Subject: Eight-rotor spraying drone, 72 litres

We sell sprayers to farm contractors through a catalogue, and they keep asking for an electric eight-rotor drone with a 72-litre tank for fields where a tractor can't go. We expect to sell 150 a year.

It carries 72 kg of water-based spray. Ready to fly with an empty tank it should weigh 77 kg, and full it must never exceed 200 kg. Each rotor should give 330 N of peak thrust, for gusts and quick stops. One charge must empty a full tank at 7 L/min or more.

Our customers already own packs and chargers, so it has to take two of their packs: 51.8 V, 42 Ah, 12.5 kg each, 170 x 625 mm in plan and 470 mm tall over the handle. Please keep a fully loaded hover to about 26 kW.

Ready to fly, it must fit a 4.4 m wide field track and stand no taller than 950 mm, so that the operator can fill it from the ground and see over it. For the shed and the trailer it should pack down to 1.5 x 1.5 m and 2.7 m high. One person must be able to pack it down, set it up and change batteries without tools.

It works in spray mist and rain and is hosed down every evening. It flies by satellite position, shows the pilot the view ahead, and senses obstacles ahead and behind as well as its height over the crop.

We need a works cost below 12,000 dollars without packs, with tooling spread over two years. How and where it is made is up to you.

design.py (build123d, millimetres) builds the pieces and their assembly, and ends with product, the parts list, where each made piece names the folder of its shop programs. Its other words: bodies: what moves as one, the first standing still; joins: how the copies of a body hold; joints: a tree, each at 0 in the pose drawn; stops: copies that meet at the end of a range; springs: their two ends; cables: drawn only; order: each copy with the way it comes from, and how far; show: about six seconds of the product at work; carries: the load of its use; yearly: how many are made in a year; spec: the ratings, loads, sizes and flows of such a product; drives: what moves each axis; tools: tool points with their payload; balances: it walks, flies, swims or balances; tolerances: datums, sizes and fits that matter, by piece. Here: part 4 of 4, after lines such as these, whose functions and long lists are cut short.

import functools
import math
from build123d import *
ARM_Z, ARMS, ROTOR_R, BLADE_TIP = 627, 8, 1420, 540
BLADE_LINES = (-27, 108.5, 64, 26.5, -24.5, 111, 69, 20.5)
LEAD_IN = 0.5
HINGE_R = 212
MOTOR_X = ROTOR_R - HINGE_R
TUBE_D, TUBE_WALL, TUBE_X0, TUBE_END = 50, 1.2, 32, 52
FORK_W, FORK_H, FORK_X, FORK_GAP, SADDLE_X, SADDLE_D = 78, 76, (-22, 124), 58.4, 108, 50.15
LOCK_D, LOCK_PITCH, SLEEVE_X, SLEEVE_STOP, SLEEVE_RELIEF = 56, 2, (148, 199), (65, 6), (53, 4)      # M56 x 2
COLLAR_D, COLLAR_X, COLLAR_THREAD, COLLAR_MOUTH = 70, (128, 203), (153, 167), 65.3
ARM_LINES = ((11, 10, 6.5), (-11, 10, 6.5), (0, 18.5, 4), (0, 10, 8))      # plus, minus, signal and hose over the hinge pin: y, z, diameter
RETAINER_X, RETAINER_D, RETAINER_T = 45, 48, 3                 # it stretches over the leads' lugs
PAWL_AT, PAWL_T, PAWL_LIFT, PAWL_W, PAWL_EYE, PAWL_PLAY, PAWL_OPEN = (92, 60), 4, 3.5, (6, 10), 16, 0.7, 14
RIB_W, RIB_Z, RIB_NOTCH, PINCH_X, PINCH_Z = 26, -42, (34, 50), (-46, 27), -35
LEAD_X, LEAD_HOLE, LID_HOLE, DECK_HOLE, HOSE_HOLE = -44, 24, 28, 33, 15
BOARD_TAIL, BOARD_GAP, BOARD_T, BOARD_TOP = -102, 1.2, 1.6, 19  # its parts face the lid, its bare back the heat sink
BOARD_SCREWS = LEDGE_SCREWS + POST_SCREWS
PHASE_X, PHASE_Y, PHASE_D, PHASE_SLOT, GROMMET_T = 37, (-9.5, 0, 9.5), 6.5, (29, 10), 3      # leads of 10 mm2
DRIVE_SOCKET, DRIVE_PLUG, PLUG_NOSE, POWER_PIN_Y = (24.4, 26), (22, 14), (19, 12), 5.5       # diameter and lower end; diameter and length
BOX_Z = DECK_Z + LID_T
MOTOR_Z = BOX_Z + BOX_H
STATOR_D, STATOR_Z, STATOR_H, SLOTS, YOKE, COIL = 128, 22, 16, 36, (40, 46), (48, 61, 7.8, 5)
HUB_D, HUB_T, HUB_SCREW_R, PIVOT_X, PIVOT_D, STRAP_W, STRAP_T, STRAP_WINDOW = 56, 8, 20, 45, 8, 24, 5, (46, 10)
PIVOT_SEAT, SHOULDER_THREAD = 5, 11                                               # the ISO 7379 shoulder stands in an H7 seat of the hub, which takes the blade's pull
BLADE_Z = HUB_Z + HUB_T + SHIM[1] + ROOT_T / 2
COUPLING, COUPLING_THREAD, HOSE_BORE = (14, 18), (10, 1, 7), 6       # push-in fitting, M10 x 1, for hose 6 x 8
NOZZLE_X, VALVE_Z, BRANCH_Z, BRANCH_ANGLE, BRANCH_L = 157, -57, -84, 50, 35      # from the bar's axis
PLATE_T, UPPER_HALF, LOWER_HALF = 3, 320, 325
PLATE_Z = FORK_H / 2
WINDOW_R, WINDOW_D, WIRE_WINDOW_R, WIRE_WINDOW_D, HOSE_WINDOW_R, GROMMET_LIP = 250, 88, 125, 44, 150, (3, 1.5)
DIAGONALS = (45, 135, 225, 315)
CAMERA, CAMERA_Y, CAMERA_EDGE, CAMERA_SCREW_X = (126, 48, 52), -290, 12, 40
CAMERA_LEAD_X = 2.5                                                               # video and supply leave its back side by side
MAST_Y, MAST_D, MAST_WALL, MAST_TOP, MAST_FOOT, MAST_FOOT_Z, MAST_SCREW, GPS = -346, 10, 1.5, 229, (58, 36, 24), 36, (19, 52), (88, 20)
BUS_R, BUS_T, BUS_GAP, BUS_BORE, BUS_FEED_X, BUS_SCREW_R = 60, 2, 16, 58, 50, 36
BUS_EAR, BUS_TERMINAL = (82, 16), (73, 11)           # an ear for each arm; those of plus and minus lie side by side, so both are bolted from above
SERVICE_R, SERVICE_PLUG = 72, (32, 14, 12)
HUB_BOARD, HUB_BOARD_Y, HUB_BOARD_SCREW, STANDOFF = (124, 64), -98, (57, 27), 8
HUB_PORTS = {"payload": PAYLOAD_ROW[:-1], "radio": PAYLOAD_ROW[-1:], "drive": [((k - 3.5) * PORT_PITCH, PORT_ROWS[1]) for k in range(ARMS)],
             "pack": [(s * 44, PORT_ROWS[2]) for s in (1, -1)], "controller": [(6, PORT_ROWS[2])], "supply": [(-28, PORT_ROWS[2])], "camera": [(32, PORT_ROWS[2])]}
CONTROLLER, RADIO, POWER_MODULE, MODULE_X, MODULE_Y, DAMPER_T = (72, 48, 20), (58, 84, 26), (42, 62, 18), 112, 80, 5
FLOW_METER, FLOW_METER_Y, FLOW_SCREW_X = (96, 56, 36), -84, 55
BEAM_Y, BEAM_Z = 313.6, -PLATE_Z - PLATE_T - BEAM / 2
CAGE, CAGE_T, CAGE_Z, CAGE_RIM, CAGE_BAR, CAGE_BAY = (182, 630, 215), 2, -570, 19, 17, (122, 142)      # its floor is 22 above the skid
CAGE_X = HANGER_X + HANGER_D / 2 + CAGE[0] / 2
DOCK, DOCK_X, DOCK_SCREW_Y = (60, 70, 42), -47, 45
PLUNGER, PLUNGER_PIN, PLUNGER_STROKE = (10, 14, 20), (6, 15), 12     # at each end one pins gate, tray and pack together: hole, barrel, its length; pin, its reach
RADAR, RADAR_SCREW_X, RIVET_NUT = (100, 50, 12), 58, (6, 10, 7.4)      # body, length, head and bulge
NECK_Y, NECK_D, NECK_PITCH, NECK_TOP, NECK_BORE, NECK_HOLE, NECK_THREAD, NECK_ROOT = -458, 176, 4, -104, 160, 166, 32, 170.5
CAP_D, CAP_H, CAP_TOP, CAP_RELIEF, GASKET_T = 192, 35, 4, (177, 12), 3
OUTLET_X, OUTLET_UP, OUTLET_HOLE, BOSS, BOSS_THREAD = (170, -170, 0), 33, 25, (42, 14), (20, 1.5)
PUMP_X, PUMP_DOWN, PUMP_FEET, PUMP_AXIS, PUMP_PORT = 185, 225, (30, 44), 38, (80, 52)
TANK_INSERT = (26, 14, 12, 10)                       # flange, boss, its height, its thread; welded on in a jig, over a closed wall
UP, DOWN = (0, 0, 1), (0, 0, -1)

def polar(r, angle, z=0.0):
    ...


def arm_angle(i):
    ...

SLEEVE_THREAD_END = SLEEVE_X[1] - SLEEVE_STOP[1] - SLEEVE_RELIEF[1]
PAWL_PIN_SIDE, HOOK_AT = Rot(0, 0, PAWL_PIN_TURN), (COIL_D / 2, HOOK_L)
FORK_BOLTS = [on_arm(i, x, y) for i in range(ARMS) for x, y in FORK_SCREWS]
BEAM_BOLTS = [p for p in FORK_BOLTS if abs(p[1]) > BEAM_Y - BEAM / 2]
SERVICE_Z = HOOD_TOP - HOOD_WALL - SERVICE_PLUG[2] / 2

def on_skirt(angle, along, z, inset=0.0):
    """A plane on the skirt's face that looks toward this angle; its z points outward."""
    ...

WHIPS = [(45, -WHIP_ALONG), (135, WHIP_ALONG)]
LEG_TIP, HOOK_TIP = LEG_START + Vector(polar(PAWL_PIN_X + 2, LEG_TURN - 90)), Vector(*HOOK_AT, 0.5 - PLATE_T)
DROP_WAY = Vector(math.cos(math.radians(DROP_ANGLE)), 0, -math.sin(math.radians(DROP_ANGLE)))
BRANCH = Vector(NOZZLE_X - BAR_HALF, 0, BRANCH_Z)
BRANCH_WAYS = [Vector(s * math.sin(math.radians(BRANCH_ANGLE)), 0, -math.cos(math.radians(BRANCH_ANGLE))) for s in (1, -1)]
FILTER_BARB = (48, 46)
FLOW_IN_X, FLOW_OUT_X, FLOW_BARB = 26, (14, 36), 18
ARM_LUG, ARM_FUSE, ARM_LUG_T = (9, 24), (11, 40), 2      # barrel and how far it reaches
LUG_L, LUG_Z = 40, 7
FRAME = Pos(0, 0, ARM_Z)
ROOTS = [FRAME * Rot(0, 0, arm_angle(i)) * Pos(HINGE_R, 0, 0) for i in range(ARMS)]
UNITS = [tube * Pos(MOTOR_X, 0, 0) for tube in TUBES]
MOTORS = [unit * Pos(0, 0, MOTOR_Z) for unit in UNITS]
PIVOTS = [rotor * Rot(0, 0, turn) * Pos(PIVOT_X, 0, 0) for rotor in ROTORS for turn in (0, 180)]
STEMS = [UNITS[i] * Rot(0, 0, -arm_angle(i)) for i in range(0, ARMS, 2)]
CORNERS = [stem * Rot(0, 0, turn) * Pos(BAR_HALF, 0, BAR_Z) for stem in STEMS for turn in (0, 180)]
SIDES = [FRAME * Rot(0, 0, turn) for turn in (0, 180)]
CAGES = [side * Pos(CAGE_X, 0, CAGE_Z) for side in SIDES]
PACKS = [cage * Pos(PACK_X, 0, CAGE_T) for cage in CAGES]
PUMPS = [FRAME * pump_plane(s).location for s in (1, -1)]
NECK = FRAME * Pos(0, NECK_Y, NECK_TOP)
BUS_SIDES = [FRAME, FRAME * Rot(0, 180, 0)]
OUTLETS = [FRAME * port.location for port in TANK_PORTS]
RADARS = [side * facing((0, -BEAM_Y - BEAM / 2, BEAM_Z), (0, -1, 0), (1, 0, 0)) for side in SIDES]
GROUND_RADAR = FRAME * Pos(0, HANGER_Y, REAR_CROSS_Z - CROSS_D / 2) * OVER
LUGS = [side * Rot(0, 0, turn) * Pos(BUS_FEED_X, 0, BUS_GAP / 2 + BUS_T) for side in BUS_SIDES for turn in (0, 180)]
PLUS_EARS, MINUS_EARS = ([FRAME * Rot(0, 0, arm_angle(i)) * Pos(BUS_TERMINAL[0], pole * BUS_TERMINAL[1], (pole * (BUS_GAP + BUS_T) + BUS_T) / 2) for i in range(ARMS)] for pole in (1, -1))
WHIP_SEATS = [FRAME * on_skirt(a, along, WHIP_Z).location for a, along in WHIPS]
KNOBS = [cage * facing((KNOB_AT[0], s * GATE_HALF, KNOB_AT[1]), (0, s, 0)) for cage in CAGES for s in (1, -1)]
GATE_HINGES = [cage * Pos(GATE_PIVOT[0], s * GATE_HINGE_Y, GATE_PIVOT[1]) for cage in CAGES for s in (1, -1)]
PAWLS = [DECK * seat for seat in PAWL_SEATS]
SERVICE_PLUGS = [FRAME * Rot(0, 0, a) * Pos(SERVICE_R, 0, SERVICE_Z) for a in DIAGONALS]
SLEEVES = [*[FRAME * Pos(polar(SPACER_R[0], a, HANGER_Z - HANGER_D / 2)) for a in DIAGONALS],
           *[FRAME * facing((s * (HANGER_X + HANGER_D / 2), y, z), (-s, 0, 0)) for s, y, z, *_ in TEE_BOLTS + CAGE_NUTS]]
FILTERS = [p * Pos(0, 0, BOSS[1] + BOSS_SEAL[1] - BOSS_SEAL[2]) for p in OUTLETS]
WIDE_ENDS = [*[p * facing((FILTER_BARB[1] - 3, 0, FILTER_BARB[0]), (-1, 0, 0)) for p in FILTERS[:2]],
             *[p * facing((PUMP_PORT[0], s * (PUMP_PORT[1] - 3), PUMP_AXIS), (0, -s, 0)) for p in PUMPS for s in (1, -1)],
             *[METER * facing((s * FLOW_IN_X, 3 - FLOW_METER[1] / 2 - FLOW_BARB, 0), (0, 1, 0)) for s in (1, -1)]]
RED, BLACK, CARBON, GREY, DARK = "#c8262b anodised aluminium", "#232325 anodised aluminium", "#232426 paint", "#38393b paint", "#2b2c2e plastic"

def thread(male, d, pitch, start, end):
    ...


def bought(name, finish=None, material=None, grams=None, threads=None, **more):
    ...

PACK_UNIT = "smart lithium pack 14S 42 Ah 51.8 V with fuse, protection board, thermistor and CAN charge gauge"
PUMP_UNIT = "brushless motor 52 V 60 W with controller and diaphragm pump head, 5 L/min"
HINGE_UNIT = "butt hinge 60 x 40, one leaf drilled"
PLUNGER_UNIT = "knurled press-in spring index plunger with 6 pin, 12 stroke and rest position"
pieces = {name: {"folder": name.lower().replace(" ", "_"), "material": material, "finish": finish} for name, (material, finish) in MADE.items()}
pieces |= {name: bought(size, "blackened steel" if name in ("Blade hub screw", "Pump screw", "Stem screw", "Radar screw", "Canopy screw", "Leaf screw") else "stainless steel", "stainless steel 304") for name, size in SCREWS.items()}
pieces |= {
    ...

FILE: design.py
    "Hinge leaf": bought(HINGE_UNIT, GREY, "aluminium 5052-H32", 9), "Gate leaf": bought(HINGE_UNIT, GREY, "aluminium 5052-H32", 7),
    "Arm fuse": bought("cable limiter fuse 150 A 70 V, M5 eye and crimp barrel 10 mm2", "tin", "copper", 14), "Arm lug": bought("crimp lug 10 mm2, M5", "tin", "copper", 5),
    "Cable lug": bought("crimp lug 35 mm2, M6", "tin", "copper", 14), "Lug nut": bought("CLINCH M6"), "Terminal nut": bought("CLINCH M5"),
    "Damping pad": bought("self-adhesive damping pad 72 x 48 x 5", "grey rubber", "foam", 3),
    "Flight controller": bought("dual-redundant flight controller with two supply inputs, 12 V 5 W, IP67", "#4b4f5a paint", "aluminium 6061-T6", 95),
    "Radio": bought("video and command radio 12 V 10 W with fan", DARK, "aluminium 6061-T6", 130),
    "Power module": bought("potted DC converter 60 V to 12 V 5 A, short-circuit proof", DARK, "aluminium 6061-T6", 70),
    "Standoff": bought("standoff M3 x 8, male and female", "brass", "brass C360", 2, [thread(True, 3, 0.5, (0, 0, 0), (0, 0, -4)), thread(False, 3, 0.5, (0, 0, STANDOFF), (0, 0, 2))]),
    "Camera": bought("live-view camera with two lamps 12 V 8 W, IP67", DARK, "PC", 150, [thread(False, 4, 0.7, (s * CAMERA_SCREW_X, 0, 0), (s * CAMERA_SCREW_X, -9, 0)) for s in (1, -1)]),
    "Satellite antenna": bought("satellite antenna with compass 5 V 1 W", "#3c3f42 plastic", "ASA", 75),
    "Rod antenna": bought("2.4 GHz rod antenna with bulkhead elbow", DARK, "ABS", 22, [thread(True, 6, 0.75, (0, 0, 0), (0, 0, -9))]),
    "Antenna nut": bought("bulkhead nut M6 x 0.75", "brass", "brass C360", None, [thread(False, 6, 0.75, (0, 0, 0), (0, 0, 2))]),
    "Flow meter": bought("two-channel flow meter 12 V 1 W with push-in Y outlets for hose 8", DARK, "PP", 170),
    "Obstacle radar": bought("24 GHz obstacle radar 12 V 3 W, IP67", "#1f2022 plastic", "PC", 95), "Ground radar": bought("24 GHz terrain radar 12 V 2 W, IP67, with tube mount", DARK, "PC", 100),
    "Cage nut": bought("ISO7040 M6", "stainless steel"), "Knob barrel": bought(PLUNGER_UNIT, "blackened steel", "stainless steel 303", 14), "Pack knob": bought(PLUNGER_UNIT, DARK, "stainless steel 303", 12),
    "Pack dock": bought("keyed anti-spark battery dock 60 V 300 A, 550 A peak, with data pins", "#e0a81e plastic", "PBT-GF30 V0", 180, [thread(False, 5, 0.8, (0, s * DOCK_SCREW_Y, 0), (0, s * DOCK_SCREW_Y, 10)) for s in (1, -1)]),
    "Pack base": bought(PACK_UNIT, DARK, "PC-ABS V0", 700), "Pack case": bought(PACK_UNIT, "#c9cbcd paint", "aluminium 5052-H32", 10900), "Pack lid": bought(PACK_UNIT, "#343537 plastic", "PC-ABS V0", 850),
    "Pack button": bought(PACK_UNIT, "aluminium", "aluminium 6061-T6", 20), "Pack gauge": bought(PACK_UNIT, "#2fae45 plastic", "PC", 10),
    "Pack display": bought(PACK_UNIT, "#5f7fae plastic", "PC", 5),
    "Tank insert": bought("spin-weld boss with blind stainless thread M5", "#bcbcbe plastic", "HDPE", 5, [thread(False, 5, 0.8, (0, 0, TANK_INSERT[2]), (0, 0, TANK_INSERT[2] - TANK_INSERT[3]))]),
    "Tank cushion": bought("closed-cell EPDM sponge sleeve 25 x 45 x 200", "black rubber", "foam", 30),
    "Drain plug": bought("drain plug M20 x 1.5", DARK, "PP", None, [thread(True, *BOSS_THREAD, (0, 0, 0), (0, 0, -BOSS[1]))]),
    "Outlet filter": bought("suction filter 50 mesh with shut-off valve and threaded bowl, M20 x 1.5", DARK, "PP", 80, [thread(True, *BOSS_THREAD, (0, 0, 0), (0, 0, -14))]),
    "Level sensor": bought("tank level sensor 12 V, M20 x 1.5", DARK, "PP", 40, [thread(True, *BOSS_THREAD, (0, 0, 0), (0, 0, -14))]),
    "Pump": bought(PUMP_UNIT, DARK, "PA6-GF30", 520), "Pump rotor": bought(PUMP_UNIT, "steel", "stainless steel 420", 150)}
pieces["Lock sleeve"]["threads"] = [thread(True, LOCK_D, LOCK_PITCH, (SLEEVE_X[0] + 1.5, 0, 0), (SLEEVE_THREAD_END, 0, 0))]
pieces["Lock collar"]["threads"] = [thread(False, LOCK_D, LOCK_PITCH, (COLLAR_THREAD[0], 0, 0), (COLLAR_THREAD[1], 0, 0))]
pieces["Filler neck"]["threads"] = [thread(True, NECK_D, NECK_PITCH, (0, 0, -3), (0, 0, -NECK_THREAD))]
pieces["Filler cap"]["threads"] = [thread(False, NECK_D, NECK_PITCH, (0, 0, -CAP_RELIEF[1]), (0, 0, CAP_TOP - CAP_H + 1))]


def nth(name, i=0, each=1):
    """The copies of a piece that belong to the i-th unit."""
    return [f"{name}-{i * each + k + 1}" for k in range(each)]


def one(name, i=0):
    return f"{name}-{i + 1}"


def spot(place, point=(0, 0, 0)):
    return [round(v, 3) for v in (place * Pos(point)).position]


def way(place, v):
    return [round(c, 6) for c in ((place * Pos(v)).position - place.position).normalized()]


def put(copies, place=FRAME, side=None, travel=40):
    step = {"put": [copies] if isinstance(copies, str) else list(copies)}
    return step if side is None else {**step, "from": way(place, side), "travel": travel}


def group(name, *steps):
    return {"group": name, "steps": list(steps)}


EAST, WEST, NORTH, SOUTH = (1, 0, 0), (-1, 0, 0), (0, 1, 0), (0, -1, 0)
LOCK_TURNS, FOLD, GATE_OPEN = (SLEEVE_X[1] - SLEEVE_STOP[1] - COLLAR_THREAD[1]) / LOCK_PITCH, 90, 104.5      # the open gate lies on the ground
BLADE_SWING = ([-155.5, 144.5], [-144.5, 134])           # until the blade meets its fellow or a screw on the hub
ARM_PIECES = {"Root socket": 1, "Lead retainer": 1, "Phase grommet": 2, "Lock sleeve": 1, "Collar seal": 1, "Clocking screw": 2, "Hinge pin": 1, "Pin clip": 1, "Pin screw": 1, "Pinch screw": 2, "Driver lid": 1, "Lead grommet": 1, "Driver housing": 1, "Housing screw": 4, "Lid screw": 2, "Driver board": 1,
              "Board screw": len(BOARD_SCREWS), "Lid seal": 1, "Drive socket": 1, "Drive plug": 1, "Thermal pad": 1, "Motor base": 1, "Motor screw": 4, "Stator core": 1, "Stator winding": 1, "Bearing outer ring": 2, "Lamp board": 1, "Lens seal": 1, "Lamp lens": 1, "Lens screw": 1}
BAR_PIECES = {"Stem foot": 1, "Stem screw": 2, "Stem tube": 1, "Cross bar": 1, "Drop tube": 2, "Nozzle body": 2, "Nozzle cap": 4, "Hose coupling": 1}
ROTOR_PIECES = {"Bearing inner ring": 2, "Motor shaft": 1, "Bearing shim": 1, "Shaft retainer": 1, "Shaft screw": 1, "Bell cap": 1, "Rotor ring": 1, "Rotor magnets": 1, "Blade hub": 1,
                "Blade hub screw": 4, "Blade strap": 1, "Disc spring": 2, "Blade bolt": 2, "Blade washer": 4}
PACK_PIECES = {"Pack base": 1, "Pack case": 1, "Pack lid": 1, "Pack button": 2, "Pack gauge": 1, "Pack display": 1}


def kit(table, i):
    return [copy for name, each in table.items() for copy in nth(name, i, each)]


bodies, joints, joins, stops, drives, springs, arm_steps, pawl_steps, last_steps = {"frame": ["Lower plate-1"]}, [], [], [], [], [], [], [], []

for i, (root, unit) in enumerate(zip(ROOTS, UNITS)):
    n, hanging, c = i + 1, i % 2, functools.partial(one, i=i)
    clamp, arm_tube = (one(name, i // 2) for name in (("Hanging clamp", "Hanging tube") if hanging else ("Upright clamp", "Arm tube")))
    blade_pair, belly_pair = (nth(f"{'Anticlockwise' if hanging else 'Clockwise'} {half}", i // 2, 2) for half in ("blade", "belly"))
    outer, inner, bushes, grommets = (nth(name, i, 2) for name in ("Bearing outer ring", "Bearing inner ring", "Hinge bush", "Phase grommet"))
    washers, clocking = nth("Blade washer", i, 4), nth("Clocking screw", i, 2)
    bodies[f"arm {n}"] = [clamp, arm_tube, *kit(ARM_PIECES, i), *([] if hanging else kit(BAR_PIECES, i // 2))]
    bodies[f"collar {n}"], bodies[f"rotor {n}"], bodies[f"pawl {n}"] = [c("Lock collar")], kit(ROTOR_PIECES, i), [c("Arm pawl"), c("Pawl pin")]
    joints += [{"name": f"fold {n}", "type": "hinge", "on": "frame", "moves": f"arm {n}", "at": spot(root), "axis": way(root, SOUTH), "range": [0, FOLD],
                "after": {f"lock {n}": 360 * LOCK_TURNS, f"pawl {n}": PAWL_OPEN}, "holds_by": [c("Arm pawl"), c("Root socket")]},      # the rising arm pushes the pawl open by itself
               {"name": f"pawl {n}", "type": "hinge", "on": "frame", "moves": f"pawl {n}", "at": spot(PAWLS[i]), "axis": [0, 0, -1], "range": [0, PAWL_OPEN]},
               {"name": f"lock {n}", "type": "screw", "on": f"arm {n}", "moves": f"collar {n}", "at": spot(root, (FORK_X[1], 0, 0)), "axis": way(root, EAST), "pitch": LOCK_PITCH,
                "range": [0, 360 * LOCK_TURNS]},
               {"name": f"rotor {n}", "type": "hinge", "on": f"arm {n}", "moves": f"rotor {n}", "at": spot(unit, (0, 0, MOTOR_Z)), "axis": [0, 0, 1]}]
    for k, (blade, belly) in enumerate(zip(blade_pair, belly_pair)):
        name = f"blade {n}{'ab'[k]}"
        bodies[name] = [blade, belly]
        joins.append([belly, blade, "weld"])      # by infrared, in a jig
        joints.append({"name": name, "type": "hinge", "on": f"rotor {n}", "moves": name, "at": spot(PIVOTS[2 * i + k], (0, 0, BLADE_Z)), "axis": [0, 0, 1],
                       "range": BLADE_SWING[hanging], "holds_by": [washers[2 * k], blade if hanging else belly]})      # pressed by the disc spring
        last_steps.append(group(name, put(blade), put(belly, FRAME, DOWN, 15)))
    stops += [{"joint": f"fold {n}", "at": 0, "between": [arm_tube, c("Root fork")]}, {"joint": f"fold {n}", "at": FOLD, "between": [c("Root socket"), "Upper plate-1"]},
              {"joint": f"lock {n}", "at": 360 * LOCK_TURNS, "between": [c("Lock collar"), c("Lock sleeve")]},
              *[{"joint": f"pawl {n}", "at": at, "between": [c("Pawl pin"), "Upper plate-1"]} for at in (0, PAWL_OPEN)]]
    springs.append({"copy": c("Pawl spring"), "from": ["frame", spot(PAWLS[i] * PAWL_PIN_SIDE, HOOK_TIP)], "to": [f"pawl {n}", spot(PAWLS[i] * PAWL_PIN_SIDE, LEG_TIP)]})
    drives.append({"joint": f"rotor {n}", "by": [c("Stator core"), c("Rotor magnets")], "rated": 9.5, "peak": 15, "speed": 22800})      # 0.106 N m an ampere; it hovers full at 3000 rpm and 9.1 N m
    joins += [[c("Root socket"), arm_tube, "glue"], [c("Lock sleeve"), arm_tube, "glue"], [clamp, arm_tube, "clamp"], [c("Thermal pad"), c("Driver housing"), "glue"],
              [c("Lamp board"), c("Lamp lens"), "glue"], [c("Lead retainer"), arm_tube, "press"], [c("Pawl pin"), c("Arm pawl"), "press"],
              [grommets[0], c("Driver housing"), "press"], [grommets[1], c("Motor base"), "press"], [c("Drive socket"), c("Driver board"), "solder"], [c("Drive plug"), c("Drive socket"), "press"],
              [c("Stator core"), c("Motor base"), "glue"], [c("Motor shaft"), c("Bell cap"), "press"], [c("Rotor ring"), c("Bell cap"), "glue"], [c("Rotor magnets"), c("Rotor ring"), "glue"],
              *[[bush, c("Root fork"), "press"] for bush in bushes], *[[r, c("Motor base"), "press"] for r in outer], *[[r, c("Motor shaft"), "press"] for r in inner]]
    arm_steps += [
        group(f"bell {n}", put(c("Bell cap")), put(c("Motor shaft"), unit, UP, 60), put(c("Rotor ring"), unit, DOWN, 50), put(c("Rotor magnets"), unit, DOWN, 50)),
        group(f"motor {n}", put(c("Motor base")), put(grommets[1], unit, DOWN, 10), put([outer[1], inner[1]], unit, UP, 20), put([c("Stator core"), c("Stator winding")], unit, UP),
              put(f"@bell {n}", unit, UP, 60),      # a tube anvil reaches the upper bearing's inner ring through the empty lower seat
              put([outer[0], inner[0]], unit, DOWN, 20),      # pressed on both rings, with the shaft's head on the anvil and the base screwed to the nest
              put(c("Bearing shim"), unit, DOWN, 15), put(c("Shaft retainer"), unit, DOWN, 15), put(c("Shaft screw"), unit, DOWN, 25),
              put(c("Blade hub"), unit, UP, 15), put(nth("Blade hub screw", i, 4), unit, UP, 25)),
        group(f"board {n}", put(c("Driver board")), put(c("Drive socket"), unit, DOWN, 10)),
        group(f"lid {n}", put(c("Driver lid")), put(c("Lead grommet"), unit, UP, 10)),
        group(f"drive {n}", put(c("Driver housing")), put(grommets[0], unit, UP, 10), put(f"@motor {n}", unit, UP, 15), put(nth("Motor screw", i, 4), unit, DOWN), put(c("Thermal pad"), unit, DOWN, 25),
              put(f"@board {n}", unit, DOWN, 25), put(nth("Board screw", i, len(BOARD_SCREWS)), unit, DOWN, 30), put(c("Lid seal"), unit, DOWN, 10), put(f"@lid {n}", unit, DOWN, 10),
              put(nth("Lid screw", i, 2), unit, DOWN, 15), put(c("Drive plug"), unit, DOWN, 15)),
        group(f"fork {n}", put(c("Root fork")), {"put": bushes[:1], "path": [[12 * v for v in way(root, SOUTH)], [0, 0, 55]]}, {"put": bushes[1:], "path": [[12 * v for v in way(root, NORTH)], [0, 0, 55]]}),
        group(f"lock {n}", put(c("Lock sleeve")), put(c("Collar seal"), root, EAST, 10), put(c("Lock collar"), root, WEST, 80)),
        group(f"arm {n}", put(arm_tube), put(c("Lead retainer"), root, WEST, 25), put(c("Root socket"), root, WEST, 60), put(clocking[0], root, NORTH, 10),
              put(f"@fork {n}", root, DOWN, 75), put(c("Hinge pin"), root, NORTH, 90), put(c("Pin clip"), root, UP, 50), put(c("Pin screw"), root, WEST, 20),
              put(f"@lock {n}", root, EAST, MOTOR_X), put(clamp, root, EAST, 130), put(clocking[1], unit, NORTH, 15), put(nth("Pinch screw", i, 2), unit, NORTH, 60),
              put(f"@drive {n}", unit, UP, 30), put(nth("Housing screw", i, 4), unit, DOWN, 85), put(c("Lamp board"), unit, EAST, 20),      # the plug is drawn out of the tube, mated, and sinks back with the drive
              put(c("Lens seal"), unit, EAST, 20), put(c("Lamp lens"), unit, EAST, 20), put(c("Lens screw"), unit, EAST, 40)),
        put(f"@arm {n}", FRAME, UP, 120)]
    pawl_steps += [group(f"pawl {n}", put(c("Arm pawl")), put(c("Pawl pin"), FRAME, UP, 15)), put(c("Pawl washer"), FRAME, UP, 15), put(f"@pawl {n}", FRAME, UP, 15), put(c("Pawl spring"), FRAME, UP, 20),
                   put(c("Pawl nut"), root, EAST, 80), put(c("Pawl screw"), FRAME, UP, 25)]      # the nut is held in from the plate's edge in a spanner
    last_steps += [put(washers[::2], unit, UP, 20), *[put(f"@blade {n}{k}", unit, UP, 30) for k in "ab"], put(washers[1::2], unit, UP, 20), put(c("Blade strap"), unit, UP, 20), put(nth("Disc spring", i, 2), unit, UP, 10),
                   put(nth("Blade bolt", i, 2), unit, UP, 45)]      # tightened to 7 N m on the floor of its seat

bar_steps = []
for b, stem_place in enumerate(STEMS):
    c, drops, nozzles, caps = functools.partial(one, i=b), nth("Drop tube", b, 2), nth("Nozzle body", b, 2), nth("Nozzle cap", b, 4)
    joins += [[c("Stem tube"), c("Cross bar"), "weld"], [c("Stem tube"), c("Stem foot"), "glue"], *[[d, c("Cross bar"), "weld"] for d in drops]]     # TIG
    joins += [[z, d, "press"] for z, d in zip(nozzles, drops)]      # a push-fit collet grips the tube and an O-ring seals it
    bar_steps += [group(f"bar {b + 1}", put(c("Cross bar")), put(c("Stem tube"), stem_place, UP, 20), *[put(d, CORNERS[2 * b + k], DROP_WAY, 30) for k, d in enumerate(drops)], put(c("Stem foot"), stem_place, UP),
                        put(c("Hose coupling"), stem_place, UP, 15),
                        *[put(z, CORNERS[2 * b + k], DROP_WAY, 40) for k, z in enumerate(nozzles)], *[put(cap, CORNERS[2 * b + k // 2], BRANCH_WAYS[k % 2], 20) for k, cap in enumerate(caps)]),
                  put(f"@bar {b + 1}", FRAME, DOWN, 25), put(nth("Stem screw", b, 2), FRAME, DOWN, 30)]

cage_steps, pack_steps = [], []
for k, cage in enumerate(CAGES):
    c, side, leaves, gate_leaves = functools.partial(one, i=k), ("right", "left")[k], nth("Hinge leaf", k, 2), nth("Gate leaf", k, 2)
    knobs, barrels, latches = nth("Pack knob", k, 2), nth("Knob barrel", k, 2), [f"{side} knob {n}" for n in (1, 2)]
    bodies |= {f"{side} pack": kit(PACK_PIECES, k), f"{side} gate": [c("Cage gate"), *barrels, *gate_leaves, *nth("Leaf screw", k, 4), *nth("Leaf nut", k, 4)], f"{side} pump rotor": [c("Pump rotor")]}
    undone = dict.fromkeys(latches, PLUNGER_STROKE)
    joints += [{"name": f"{side} gate", "type": "hinge", "on": "frame", "moves": f"{side} gate", "at": spot(GATE_HINGES[2 * k]), "axis": way(cage, NORTH), "range": [0, GATE_OPEN], "after": undone, "holds_by": "hand"},
               {"name": f"{side} pack", "type": "slide", "on": "frame", "moves": f"{side} pack", "at": spot(PACKS[k]), "axis": way(cage, EAST), "range": [0, CAGE[0]], "comes_out": True,
                "after": {**undone, f"{side} gate": GATE_OPEN}},
               {"name": f"{side} pump", "type": "hinge", "on": "frame", "moves": f"{side} pump rotor", "at": spot(PUMPS[k], (0, 0, PUMP_AXIS)), "axis": [1, 0, 0]}]
    for name, pack_knob, barrel, place in zip(latches, knobs, barrels, KNOBS[2 * k:]):
        bodies[name] = [pack_knob]
        joints.append({"name": name, "type": "slide", "on": f"{side} gate", "moves": name, "at": spot(place), "axis": way(place, UP), "range": [0, PLUNGER_STROKE]})
        stops += [{"joint": name, "at": at, "between": [pack_knob, barrel]} for at in (0, PLUNGER_STROKE)]
    drives.append({"joint": f"{side} pump", "by": [c("Pump"), c("Pump rotor")], "rated": 0.18, "peak": 0.4, "speed": 18000})
    joins += [*[[wall, c("Cage tray"), "weld"] for wall in (c("Cage side"), *leaves)],        # TIG
              *[[clinch, c("Cage gate"), "press"] for clinch in (*barrels, *nth("Leaf nut", k, 4))],
              *[[part, c("Pack lid"), "glue"] for part in (*nth("Pack button", k, 2), c("Pack gauge"), c("Pack display"), c("Pack case"))]]      # the pack comes screwed shut by its maker
    cage_steps += [group(f"{side} cage", put(c("Cage tray")), put(c("Cage side"), cage, WEST, 20), *[put(pair, cage, DOWN, 30) for pair in zip(leaves, gate_leaves)], put(c("Pack dock"), cage, UP, 240),
                         put(nth("Dock screw", k, 2), cage, DOWN, 20)),
                   put(f"@{side} cage", cage, EAST, 120), put(one("Tee bolt", 4 + k), cage, EAST, 60), put(nth("Cage bolt", k, 3), cage, EAST, 60), put(nth("Cage nut", k, 3), cage, WEST, 10)]
    pack_steps += [{"put": kit(PACK_PIECES, k), "path": [[0, 0, 20], [220 * v for v in way(cage, EAST)]]},      # the gates are drawn shut, so they follow here; at the works they are hung with the cages and stand open for the packs
                   group(f"{side} gate", put(c("Cage gate")), put(nth("Leaf nut", k, 4), cage, WEST, 10)),
                   {"put": [f"@{side} gate"], "path": [[0, 0, 20], [60 * v for v in way(cage, EAST)]]},
                   put(nth("Leaf screw", k, 4), cage, EAST, 15), *[put(pair, place, UP, 25) for pair, place in zip(zip(barrels, knobs), KNOBS[2 * k:])]]

bodies["cap"] = ["Filler cap-1", "Cap gasket-1", "Vent valve-1"]
joints.append({"name": "filler cap", "type": "screw", "on": "frame", "moves": "cap", "at": spot(NECK), "axis": [0, 0, 1], "pitch": NECK_PITCH, "range": [0, 360 * 8], "comes_out": True})
RIVET_SEATS = [host for host in ("Leg beam-1", "Leg beam-2", "Cross tube-4") for _ in range(2)]
WIDE_BARBS = ["Outlet filter-1", "Outlet filter-2", "Pump-1", "Pump-1", "Pump-2", "Pump-2", "Flow meter-1", "Flow meter-1"]
joins += [*[[clinch, one("Bus plate", k), "press"] for k in (0, 1) for clinch in nth("Terminal nut", k, ARMS) + nth("Lug nut", k, 2)], *[[plug, "Bus hood-1", "glue"] for plug in nth("Service plug", 0, 4)],
          ["Damping pad-1", "Upper plate-1", "glue"], ["Flight controller-1", "Damping pad-1", "glue"], ["Mast-1", "Mast foot-1", "glue"], ["Satellite antenna-1", "Mast-1", "glue"],
          ["Radio-1", "Upper plate-1", "glue"], *[[module, "Upper plate-1", "glue"] for module in nth("Power module", 0, 2)],      # on double-sided foam tape
          *[[one("Tee socket", k), one("Cross tube", k // 2), "glue"] for k in range(8)], *[[boss, "Tank-1", "weld"] for boss in (*nth("Outlet boss", 0, 4), *nth("Tank insert", 0, 12), "Filler neck-1")],        # spin-welded
          *[[one("Tank cushion", k), one("Cross tube", 2 + k // 2), "press"] for k in range(4)], *[[one("End plug", k), one("Hanger", k // 2), "press"] for k in range(4)],
          *[[one("Skid buffer", k), one("Landing hoop", k // 2), "glue"] for k in range(4)],
          *[[one("Rivet nut", k), host, "stake"] for k, host in enumerate(RIVET_SEATS)],
          *[[one("Feed hose end", k), barb, "crimp"] for k, barb in enumerate(WIDE_BARBS)],
          ["Strainer-1", "Filler neck-1", "rests"], ["Cap gasket-1", "Filler cap-1", "snap"], ["Vent valve-1", "Filler cap-1", "snap"]]

order = [
    put("Lower plate-1"), put(nth("Window grommet", 0, 8) + nth("Wide grommet", 0, 2), FRAME, UP, 10),
    *[group(f"bus plate {k + 1}", put(one("Bus plate", k)), put(nth("Terminal nut", k, ARMS), FRAME, DOWN, 10), put(nth("Lug nut", k, 2), side, DOWN, 10)) for k, side in enumerate(BUS_SIDES)],
    group("bus", put("Bus carrier-1"), put("@bus plate 1", FRAME, UP, 15), put("@bus plate 2", FRAME, DOWN), put(nth("Bus screw", 0, 2), FRAME, UP, 15), put(nth("Bus screw", 1, 2), FRAME, DOWN, 45),
          *[put(nth(name, k, 2), side, UP, 50) for name in ("Cable lug", "Lug screw") for k, side in enumerate(BUS_SIDES)]),
    put("@bus", FRAME, UP, 20), put(nth("Carrier screw", 0, 3), FRAME, DOWN, 25),
    group("camera", put("Camera bracket-1"), put("Camera-1", FRAME, SOUTH, 20), put(nth("Camera screw", 0, 2), FRAME, NORTH, 45)), put("@camera", FRAME, UP, 20), put(nth("Bracket screw", 0, 2), FRAME, UP, 70),
    put(nth("Hub spacer", 0, 8), FRAME, UP, 90), put(nth("Spacer foot screw", 0, 4), FRAME, DOWN, 25),
    *arm_steps, put(nth("Lower fork screw", 0, len(FORK_BOLTS) - len(BEAM_BOLTS)), FRAME, DOWN, 20),
    put(nth("Arm lug", 0, ARMS), FRAME, UP, 40), put(nth("Arm fuse", 0, ARMS), FRAME, UP, 25), put(nth("Terminal screw", 0, 2 * ARMS), FRAME, UP, 50),
    group("hood", put("Bus hood-1"), *[put(one("Service plug", k), p, EAST, 35) for k, p in enumerate(SERVICE_PLUGS)]), put("@hood", FRAME, UP, 80), put(nth("Hood screw", 0, 2), FRAME, UP, 80),
    group("upper plate", put("Upper plate-1"), put(nth("Window grommet", 2, 4) + ["Wide grommet-3"], FRAME, UP, 10)),
    put("@upper plate", FRAME, UP, 150), put(nth("Fork screw", 0, len(FORK_BOLTS)), FRAME, UP, 20), put(nth("Spacer top screw", 0, 8), FRAME, UP, 20), *pawl_steps,
    group("flow meter", put("Flow meter-1"), put(nth("Feed hose end", 3, 2), FRAME, SOUTH, 20)), put("@flow meter", FRAME, DOWN, 20), put(nth("Flow meter screw", 0, 2), FRAME, DOWN, 45),
    put(nth("Leg beam", 0, 2), FRAME, DOWN, 20), put("Landing hoop-1", FRAME, EAST, 130), put("Landing hoop-2", FRAME, WEST, 130), put(nth("Beam bolt", 0, len(BEAM_BOLTS)), FRAME, DOWN, 90),
    put(nth("Skid buffer", 0, 4), FRAME, UP, 20),
    *[step for k, p in enumerate(RADARS) for step in (put(nth("Rivet nut", k, 2), p, UP, 15), put(one("Obstacle radar", k), p, UP, 20), put(nth("Radar screw", k, 2), p, UP, 25))],
    put(nth("Hanger seat", 0, 4), FRAME, DOWN, 20), put(nth("Hanger", 0, 2), FRAME, DOWN, 30), put(nth("End plug", 0, 4), FRAME, DOWN, 20), *[put(one("Crush sleeve", k), p, DOWN, 35) for k, p in enumerate(SLEEVES)],
    put(nth("Hanger bolt", 0, 4), FRAME, DOWN, 60),
    *[group(f"cross tube {k + 1}", put(one("Cross tube", k)), *[put(one("Tank cushion", 2 * k - 4 + j), FRAME, side, 230) for j, side in enumerate((EAST, WEST)) if k > 1],
            put(one("Tee socket", 2 * k), FRAME, EAST, 30), put(one("Tee socket", 2 * k + 1), FRAME, WEST, 30)) for k in range(4)],
    group("tank", put("Tank-1"), put("Filler neck-1", FRAME, UP, 20), put(nth("Outlet boss", 0, 3), OUTLETS[0], UP, 20), put("Outlet boss-4", FRAME, DOWN, 20),
          put(nth("Tank insert", 0, 8), PUMPS[0], UP, 25), put(nth("Tank insert", 2, 4), FRAME, UP, 25), *[put([one("Pump", k), one("Pump rotor", k)], PUMPS[0], UP, 30) for k in (0, 1)],
          put(nth("Pump screw", 0, 8), PUMPS[0], UP, 30), put(nth("Tank stay", 0, 4), FRAME, UP, 30), put("@cross tube 1", FRAME, UP, 30), put("@cross tube 2", FRAME, UP, 30),
          put(nth("Stay bolt", 0, 4), FRAME, UP, 90)),
    put("@tank", FRAME, DOWN, 520), put("@cross tube 3", FRAME, DOWN, 220), put("@cross tube 4", FRAME, DOWN, 300),
    put([one("Tee bolt", k) for k in (0, 2, 6)], FRAME, EAST, 55), put([one("Tee bolt", k) for k in (1, 3, 7)], FRAME, WEST, 55),
    put(nth("Outlet seal", 0, 3), OUTLETS[0], UP, 10), put([*nth("Outlet filter", 0, 2), "Level sensor-1"], OUTLETS[0], UP, 20), put("Outlet seal-4", FRAME, DOWN, 10), put("Drain plug-1", FRAME, DOWN, 20),
    *[put(one("Feed hose end", k), p, DOWN, 18) for k, p in enumerate(WIDE_ENDS[:6])], put(nth("Rivet nut", 2, 2), FRAME, DOWN, 15), put("Ground radar-1", FRAME, DOWN, 20), put(nth("Radar screw", 2, 2), FRAME, DOWN, 25), *cage_steps, *bar_steps,
    put("Strainer-1", FRAME, UP, 110), group("cap", put("Filler cap-1"), put("Cap gasket-1", FRAME, DOWN, 40), put("Vent valve-1", FRAME, DOWN, 40)), put("@cap", FRAME, UP, 40),
    put(["Damping pad-1", "Radio-1", *nth("Power module", 0, 2), *nth("Standoff", 0, 4)], FRAME, UP, 30), put(["Flight controller-1", "Hub board-1"], FRAME, UP, 30), put(nth("Hub board screw", 0, 4), FRAME, UP, 20),
    group("canopy", put("Canopy-1"), put("Mast foot-1", FRAME, SOUTH, 20), put(nth("Mast screw", 0, 2), on_skirt(-90, 0, 0).location, DOWN, 20), put("Mast-1", FRAME, UP, 25), put("Satellite antenna-1", FRAME, UP, 25),
          *[step for k, p in enumerate(WHIP_SEATS) for step in (put(one("Rod antenna", k), p, UP, 20), put(one("Antenna nut", k), p, DOWN, 15))]),
    put("@canopy", FRAME, UP, 130), *[put(one("Canopy screw", k), FRAME, polar(1, a), 20) for k, a in enumerate(DIAGONALS)], *last_steps, *pack_steps]


# Rails
#   51.8 V, 510 A in a full hover, 1060 A peak: two fused packs in parallel -> docks -> 35 mm2 leads -> bus plates. Pulling the packs, or the radio's stop command from the handset's guarded button, cuts the drives; there is no stop button on the drone.
#   On the ground the flight controller stops all eight rotors by itself if the radio link is lost.
#   Bus plates -> 150 A fuse -> two 10 mm2 leads -> sealed plug -> driver board -> three phase leads -> stator; driver board -> plug -> lamp lead -> lamp board. No brakes, no encoders.
#   Each driver holds its phases to 145 A by shunts, caps its speed at what 330 N takes, eases off when its thermistor is hot, and starts its rotor gently, so that the blades stay spread.
#   Each driver has a three-core cable of its own, behind optocouplers: throttle pulses out, current and temperature back. A fault in one reaches no other.
#   Bus plates -> four service plugs, 10 A fuse in each -> two-core leads to each pump's own controller (2 A) and to two power modules.
#   12 V, 5 A from module 1: the flight controller alone. 12 V, 5 A from module 2: hub board -> the controller's second input, and a resettable fuse at each payload socket ->
#   four-core cables (12 V, ground, CAN high, CAN low; 125 kbit/s) to two pumps, three radars, flow meter, level sensor (1.1 A each), and the radio with its fan (1.5 A).
#   The camera with its lamps has a socket, a resettable fuse (1.25 A) and a two-core lead of its own from the hub board.
#   The packs tell current, charge and temperature through their docks, on a CAN bus of their own.
#   The satellite antenna and the radio's command line hang on the flight controller; the rod antennas and the camera's video line, which carries no supply, hang on the radio.
def run(body, place, *stations):
    return [[body, spot(place, point), way(place, heading)] for point, heading in stations]


def hub(*stations):
    return run("frame", FRAME, *stations)


def into_arm(i, y, z):
    """Over the hinge pin and through the retainer. It lies straight in flight, and goes slack as the arm folds."""
    return run(f"arm {i + 1}", ROOTS[i], ((RETAINER_X - 1, y, z), EAST), ((RETAINER_X + 10, y, z), EAST))


def cable(d, finish, *runs):
    return {"d": d, "finish": finish, "through": [station for part in runs for station in part]}


DECK_TOP = PLATE_Z + PLATE_T
PORT_TOP = DECK_TOP + STANDOFF + BOARD_T
free_ports = {kind: list(ports) for kind, ports in HUB_PORTS.items()}


def from_port(kind, near, height=84):
    """Takes the nearest free socket of this kind on the hub board, and rises from it toward that place."""
    x, y = min(free_ports[kind], key=lambda p: math.dist((p[0], p[1] + HUB_BOARD_Y), near[:2]))
    free_ports[kind].remove((x, y))
    start = Vector(x, y + HUB_BOARD_Y, PORT_TOP)
    heading = Vector(near[0] - start.X, near[1] - start.Y).normalized()
    return hub((start, UP), (start + heading * 20 + Vector(0, 0, height - PORT_TOP), heading)), heading


window_seats = {a: [Vector(polar(WIRE_WINDOW_R, a)) + Vector(polar(12, a + 180 + 51 * k)) for k in (2, 5, 1, 6, 3, 4, 0)] for a in DIAGONALS}


def through_window(angle, z, kind="payload"):
    """From the hub board down through the window on that diagonal, to a height."""
    seat = window_seats[angle].pop(0)
    rise, heading = from_port(kind, tuple(seat))
    crest = hub((seat - heading * 20 + Vector(0, 0, 84), heading)) if math.dist(rise[1][1][:2], tuple(seat)[:2]) > 40 else []
    return [*rise, *crest, *hub((seat + Vector(0, 0, 58), DOWN), (seat + Vector(0, 0, z), DOWN))]


def from_service_plug(angle, up):
    """Out of the plug on that diagonal, and up or down through its window."""
    return hub((polar(SERVICE_R + SERVICE_PLUG[0], angle, SERVICE_Z), polar(1, angle)), (polar(WIRE_WINDOW_R - 4, angle, SERVICE_Z + 17 * up), (0, 0, up)), (polar(WIRE_WINDOW_R - 4, angle, 48 * up), (0, 0, up)))


def from_camera(side, x):
    """Out of the camera's back, up through the front window, and aft at this x."""
    return hub(((side * CAMERA_LEAD_X, CAMERA_Y, 0), NORTH), ((side * CAMERA_LEAD_X, CAMERA_Y + 8, 0), NORTH), ((x, -WINDOW_R, 39), UP), ((x, -170, 92), NORTH))


HOSE_BLUE, LEAD_RED, LEAD_BLACK = "#9cc3e0 plastic", "red rubber", "black rubber"
PLUG_Z = DRIVE_PLUG[1]
cables = []
for i, (root, unit) in enumerate(zip(ROOTS, UNITS)):
    arm, midway = f"arm {i + 1}", root * Pos(MOTOR_X / 2, 0, 0) * Rot(90 * (i % 2), 0, 0)       # in a hanging arm the leads make half a turn
    for (y, z, d), s, ear, (barrel, reach), finish in zip(ARM_LINES, (1, -1), (PLUS_EARS[i], MINUS_EARS[i]), (ARM_FUSE, ARM_LUG), (LEAD_RED, LEAD_BLACK)):
        cables.append(cable(d, finish, run("frame", ear, ((reach, 0, barrel / 2), EAST)), run("frame", root, ((-55, y, z), EAST)), into_arm(i, y, z), run(arm, midway, ((0, y, 0), EAST)),
                            run(arm, unit, ((LEAD_X - 24, 8 * s, -10), EAST), ((LEAD_X, POWER_PIN_Y * s, PLUG_Z), UP))))
    y, z, d = ARM_LINES[2]
    cables.append(cable(d, LEAD_BLACK, through_window(45 + 90 * int(arm_angle(i) % 360 // 90), 36, "drive"), run("frame", root, ((-40, y, z), EAST)), into_arm(i, y, z), run(arm, midway, ((0, 0, 17), EAST)),
                        run(arm, unit, ((LEAD_X - 22, 0, 0), EAST), ((LEAD_X - 7, 0, PLUG_Z), UP))))
    cables.append(cable(2.5, LEAD_BLACK, run(arm, unit, ((LEAD_X + 7, 0, PLUG_Z), DOWN), ((LEAD_X + 20, 9, 4), EAST), ((TUBE_END, 0, 0), EAST))))
    cables += [cable(PHASE_D, LEAD_BLACK, run(arm, unit, ((PHASE_X, y, BOX_Z + BOARD_TOP), UP), ((PHASE_X, y, MOTOR_Z + STATOR_Z - COIL[3]), UP))) for y in PHASE_Y]

for place in SERVICE_PLUGS:      # the tails share the two nearest terminals
    for s, finish in ((1, LEAD_RED), (-1, LEAD_BLACK)):
        x, y, _ = Vector(BUS_TERMINAL[0], s * BUS_TERMINAL[1]).rotate(Axis.Z, -s * 180 / ARMS)
        cables.append(cable(2, finish, run("frame", place, ((0, -3 * s, 0), WEST), ((-9, -9 * s, -7), (0, -s, -1)), ((x - SERVICE_R - 5, y, (s * (BUS_GAP + BUS_T) + BUS_T) / 2 + ARM_LUG_T - SERVICE_Z), (0.5, 0, -1)))))

OUT_Y, FLOW_Z = FLOW_METER_Y + FLOW_METER[1] / 2 + FLOW_BARB, -DECK_TOP - FLOW_METER[2] + 12
HOSE_WAYS = {0: [((-FLOW_OUT_X[1], OUT_Y, FLOW_Z), NORTH), ((-66, OUT_Y + 30, FLOW_Z - 8), WEST), ((-96, OUT_Y, FLOW_Z - 22), SOUTH), ((-72, -84, FLOW_Z - 34), (0.7, -0.7, 0))],
             2: [((-FLOW_OUT_X[0], OUT_Y, FLOW_Z), NORTH), ((-60, 25, FLOW_Z - 8), (-0.92, 0.38, 0))], 4: [((FLOW_OUT_X[0], OUT_Y, FLOW_Z), NORTH), ((25, 60, FLOW_Z - 8), (0.38, 0.92, 0))],
             6: [((FLOW_OUT_X[1], OUT_Y, FLOW_Z), NORTH), ((66, OUT_Y + 28, FLOW_Z - 6), EAST)]}
for i, stations in HOSE_WAYS.items():
    y, z, d = ARM_LINES[3]
    cables.append(cable(d, HOSE_BLUE, hub(*stations), run("frame", ROOTS[i], ((HOSE_WINDOW_R - HINGE_R - 4, 0, -DECK_TOP), (0.34, 0, 0.94)), ((-36, y, z - 12), (0.8, 0, 0.6))), into_arm(i, y, z),
                        run(f"arm {i + 1}", ROOTS[i], ((140, 0, -8), EAST)), run(f"arm {i + 1}", UNITS[i], ((-27, 0, 4), EAST), ((0, 0, -23), DOWN), ((0, 0, RIB_Z + 3), DOWN))))

for k, s in enumerate((1, -1)):
    pump_place, port, front_window, rear_window = PUMPS[k], PUMP_PORT, (315, 225)[k], (45, 135)[k]
    cables.append(cable(14, HOSE_BLUE, run("frame", FILTERS[k], ((FILTER_BARB[1], 0, FILTER_BARB[0]), EAST)), hub(((s * 270, -322, -572), (0, -1, -0.2)), ((s * 270, -420, -582), SOUTH), ((s * 268, -464, -532), (0, 0.15, 1))),
                        run("frame", pump_place, ((port[0], -s * port[1], PUMP_AXIS), (0, s, 0)))))
    cables.append(cable(14, HOSE_BLUE, run("frame", pump_place, ((port[0], s * port[1], PUMP_AXIS), (0, s, 0))), hub(((s * 280, -342, -218), (0, 0.33, 1)), ((s * 272, -302, -175), (-0.4 * s, 1, 0)),
                        ((s * 190, -205, -175), (-s, 0.7, 0)), ((s * 70, -195, -120), (-s, 0, 0.8)), ((s * FLOW_IN_X, FLOW_METER_Y - FLOW_METER[1] / 2 - FLOW_BARB, FLOW_Z), NORTH))))
    for d, off, start in ((5, 0, from_service_plug(front_window, -1)),
                          (4, 10, through_window(front_window, -50))):
        cables.append(cable(d, LEAD_BLACK, start, hub(((s * (125 + off), -170, -172), (0, -1, -0.2)), ((s * (125 + off), -305, -178), SOUTH)),
                            run("frame", pump_place, ((-72 + off / 2, s * 150, 8), (0, -s, 0)), ((-74, s * (30 - off), PUMP_AXIS - off), (0, -s, 0)), ((-52, s * (8 - off), PUMP_AXIS - off), EAST))))
    for pole, finish in ((1, LEAD_RED), (-1, LEAD_BLACK)):
        lug = LUGS[(0, 3)[pole < 0] if k == 0 else (1, 2)[pole < 0]]
        cables.append(cable(11, finish, run("frame", SIDES[k], ((CAGE_X + DOCK_X - DOCK[0] / 2, 10 * pole, CAGE_Z + 29), WEST), ((322, 10 * pole, CAGE_Z + 67), UP), ((322, 10 * pole, -200), UP),
                                            ((WINDOW_R + 12, 10 * pole, -55), UP), ((WINDOW_R - 34, 8 * pole, 17 * pole), WEST)), run("frame", lug, ((LUG_L, 0, LUG_Z), WEST))))
    cables.append(cable(4, LEAD_BLACK, through_window((315, 135)[k], -60, "pack"), run("frame", SIDES[k], ((230, -60, -130), (1, 0.2, -0.3)), ((322, -26, -220), DOWN), ((322, -26, CAGE_Z + 67), DOWN),
                                                                                       ((CAGE_X + DOCK_X - DOCK[0] / 2, -26, CAGE_Z + 29), EAST))))
    cables.append(cable(4, LEAD_BLACK, through_window((315, 135)[k], -60), run("frame", SIDES[k], ((40, -190, -100), SOUTH), ((30, -262, -116), SOUTH), ((30, -BEAM_Y - 22, -120), SOUTH)),
                        run("frame", RADARS[k], ((30, -RADAR[1] / 2, RADAR[2] / 2), NORTH))))
    cables.append(cable(3, LEAD_BLACK, hub(((MODULE_X + s * 12, 8 + RADIO[1] / 2, DECK_TOP + 16), NORTH), *([((0, 118, 62), WEST)] if k else []), (polar(200, WHIPS[k][0], 52), polar(1, WHIPS[k][0]))),
                        run("frame", WHIP_SEATS[k], ((0, 0, -9), UP))))
CONTROLLER_TOP, MODULE_TOP = DECK_TOP + DAMPER_T + CONTROLLER[2], DECK_TOP + POWER_MODULE[2]
CAMERA_PORT = Vector(HUB_PORTS["camera"][0]) + Vector(0, HUB_BOARD_Y, PORT_TOP)

cables += [
    cable(4, LEAD_BLACK, through_window(225, -52), hub(((-70, -62, -84), (0.7, 0.7, 0)), ((-FLOW_METER[0] / 2, FLOW_METER_Y + 16, -66), EAST))),
    cable(4, LEAD_BLACK, through_window(45, -60), hub(((230, 110, -170), EAST), ((310, 130, -240), DOWN), ((270, 165, -355), WEST), ((120, 200, -375), WEST)), run("frame", GROUND_RADAR, ((RADAR[0] / 2, 16, 6), WEST))),
    cable(4, LEAD_BLACK, through_window(135, -60), hub(((-230, 70, -170), WEST), ((-310, 50, -240), DOWN), ((-310, -60, -370), (0, -0.6, -1)), ((-150, -170, -500), EAST)), run("frame", FILTERS[2], ((0, 0, 30), DOWN))),
    cable(6, LEAD_BLACK, from_port("controller", (0, -24))[0][:1], hub(((10, -48, 90), NORTH), ((12, -8, CONTROLLER_TOP), DOWN))),
    cable(4, LEAD_BLACK, from_port("radio", (MODULE_X, -20))[0], hub(((MODULE_X - 14, -26, DECK_TOP + RADIO[2]), DOWN))),
    cable(4, LEAD_BLACK, hub(((CONTROLLER[0] / 2, 8, DECK_TOP + 15), EAST), ((MODULE_X - RADIO[0] / 2, 8, DECK_TOP + 15), EAST))),
    cable(5, LEAD_RED, hub(((POWER_MODULE[0] / 2 - MODULE_X, 8, DECK_TOP + 10), EAST), ((-CONTROLLER[0] / 2, 8, DECK_TOP + 15), EAST))),
    cable(5, LEAD_RED, from_port("supply", (-50, 0))[0], hub(((-48, 20, 84), NORTH), ((-16, MODULE_Y - 10, MODULE_TOP), DOWN))),
    cable(5, LEAD_RED, from_service_plug(135, 1), hub(((-100, 70, 70), (-0.6, -1, 0)), ((-MODULE_X, 8 + POWER_MODULE[1] / 2, 52), SOUTH))),
    cable(5, LEAD_RED, from_service_plug(45, 1), hub(((66, 84, 68), WEST), ((POWER_MODULE[1] / 2, MODULE_Y, 52), WEST))),
    cable(3, LEAD_BLACK, hub(((0, MAST_Y, MAST_TOP - GPS[1]), DOWN), ((0, MAST_Y, MAST_SCREW[1] + 11), DOWN), ((0, MAST_Y + 11, MAST_SCREW[1]), NORTH), ((0, -300, MAST_SCREW[1]), NORTH), ((-10, -120, 100), NORTH),
                             ((-14, -8, CONTROLLER_TOP), DOWN))),
    cable(4, LEAD_BLACK, from_camera(1, 14), hub(((80, -70, 96), (0.6, 0.8, 0)), ((MODULE_X + 10, -26, DECK_TOP + RADIO[2]), DOWN))),
    cable(4, LEAD_RED, from_camera(-1, 6), hub((CAMERA_PORT + (-5, -20, 48), (0.25, 1, 0)), (CAMERA_PORT + (0, 0, 28), DOWN), (CAMERA_PORT, DOWN)))]

spin = lambda turns: {f"rotor {i + 1}": (arm_angle(i) - BLADE_LINES[i]) % 180 + 360 * turns * (1 if i % 2 else -1) for i in range(ARMS)}      # each stops with its blades along its arm
every = lambda joint, value: {f"{joint} {i + 1}": value for i in range(ARMS)}
pumping = lambda turns: {"right pump": 360 * turns, "left pump": 360 * turns}
product = {
    "name": "Crop-spraying octocopter", "yearly": 150, "balances": True,
    "pieces": pieces, "bodies": bodies, "joins": joins, "joints": joints, "stops": stops, "drives": drives, "springs": springs, "cables": cables, "order": order,
    "tools": [{"on": "Tank-1", "at": [0, -62, ARM_Z - 311], "payload_kg": 72}],
    # The seats match the strap's holes, and their depth sets the disc springs
    "tolerances": {"Blade hub": {"general": "ISO 2768-mK", "datums": [[HUB_SCREW_R, 0, HUB_T], [0, 0, HUB_T / 2]],
                                 "features": [feature for s in (1, -1) for feature in ({"at": [s * PIVOT_X, PIVOT_D / 2, HUB_T - PIVOT_SEAT / 2], "size": "H7", "position": 0.03},
                                                                                       {"at": [s * PIVOT_X, PIVOT_D / 2 - LEAD_IN, HUB_T - PIVOT_SEAT], "place": 0.03})]}},
    "carries": [{"on": ["Cross tube-3", "Cross tube-4"], "newtons": 706}],
    "show": [{"move": spin(1), "seconds": 1}, {"light": True, "seconds": 0.3}, {"move": {**spin(7), **pumping(8)}, "seconds": 2.5, "steady": True},
             {"move": {**every("lock", 360 * LOCK_TURNS), **every("pawl", PAWL_OPEN)}, "seconds": 0.7}, {"move": every("fold", FOLD), "seconds": 1.4},
             {"move": every("pawl", 0), "seconds": 0.3}, {"move": every("pawl", PAWL_OPEN), "seconds": 0.3}, {"move": every("fold", 0), "seconds": 1.2}],
    "spec": {"grams": 77000, "size": [None, None, 850], "volts": 51.8, "watts": 26000,
             "loads": [{"on": "Motor base-1", "newtons": 330, "way": [0, 0, 1], "at": spot(MOTORS[0])}],      # a rotor's peak thrust
             "flows": [{"of": "water", "bar": 0.1, "in": spot(NECK, (0, 0, -5)), "out": spot(FILTERS[0], (FILTER_BARB[1] - 2, 0, FILTER_BARB[0])), "bore": 6},
                       {"of": "water", "bar": 4, "in": spot(STEMS[0], (0, 0, RIB_Z + COUPLING[1] - 2)), "out": spot(CORNERS[0], BRANCH + BRANCH_WAYS[0] * (BRANCH_L + 20)), "bore": 3}]}}
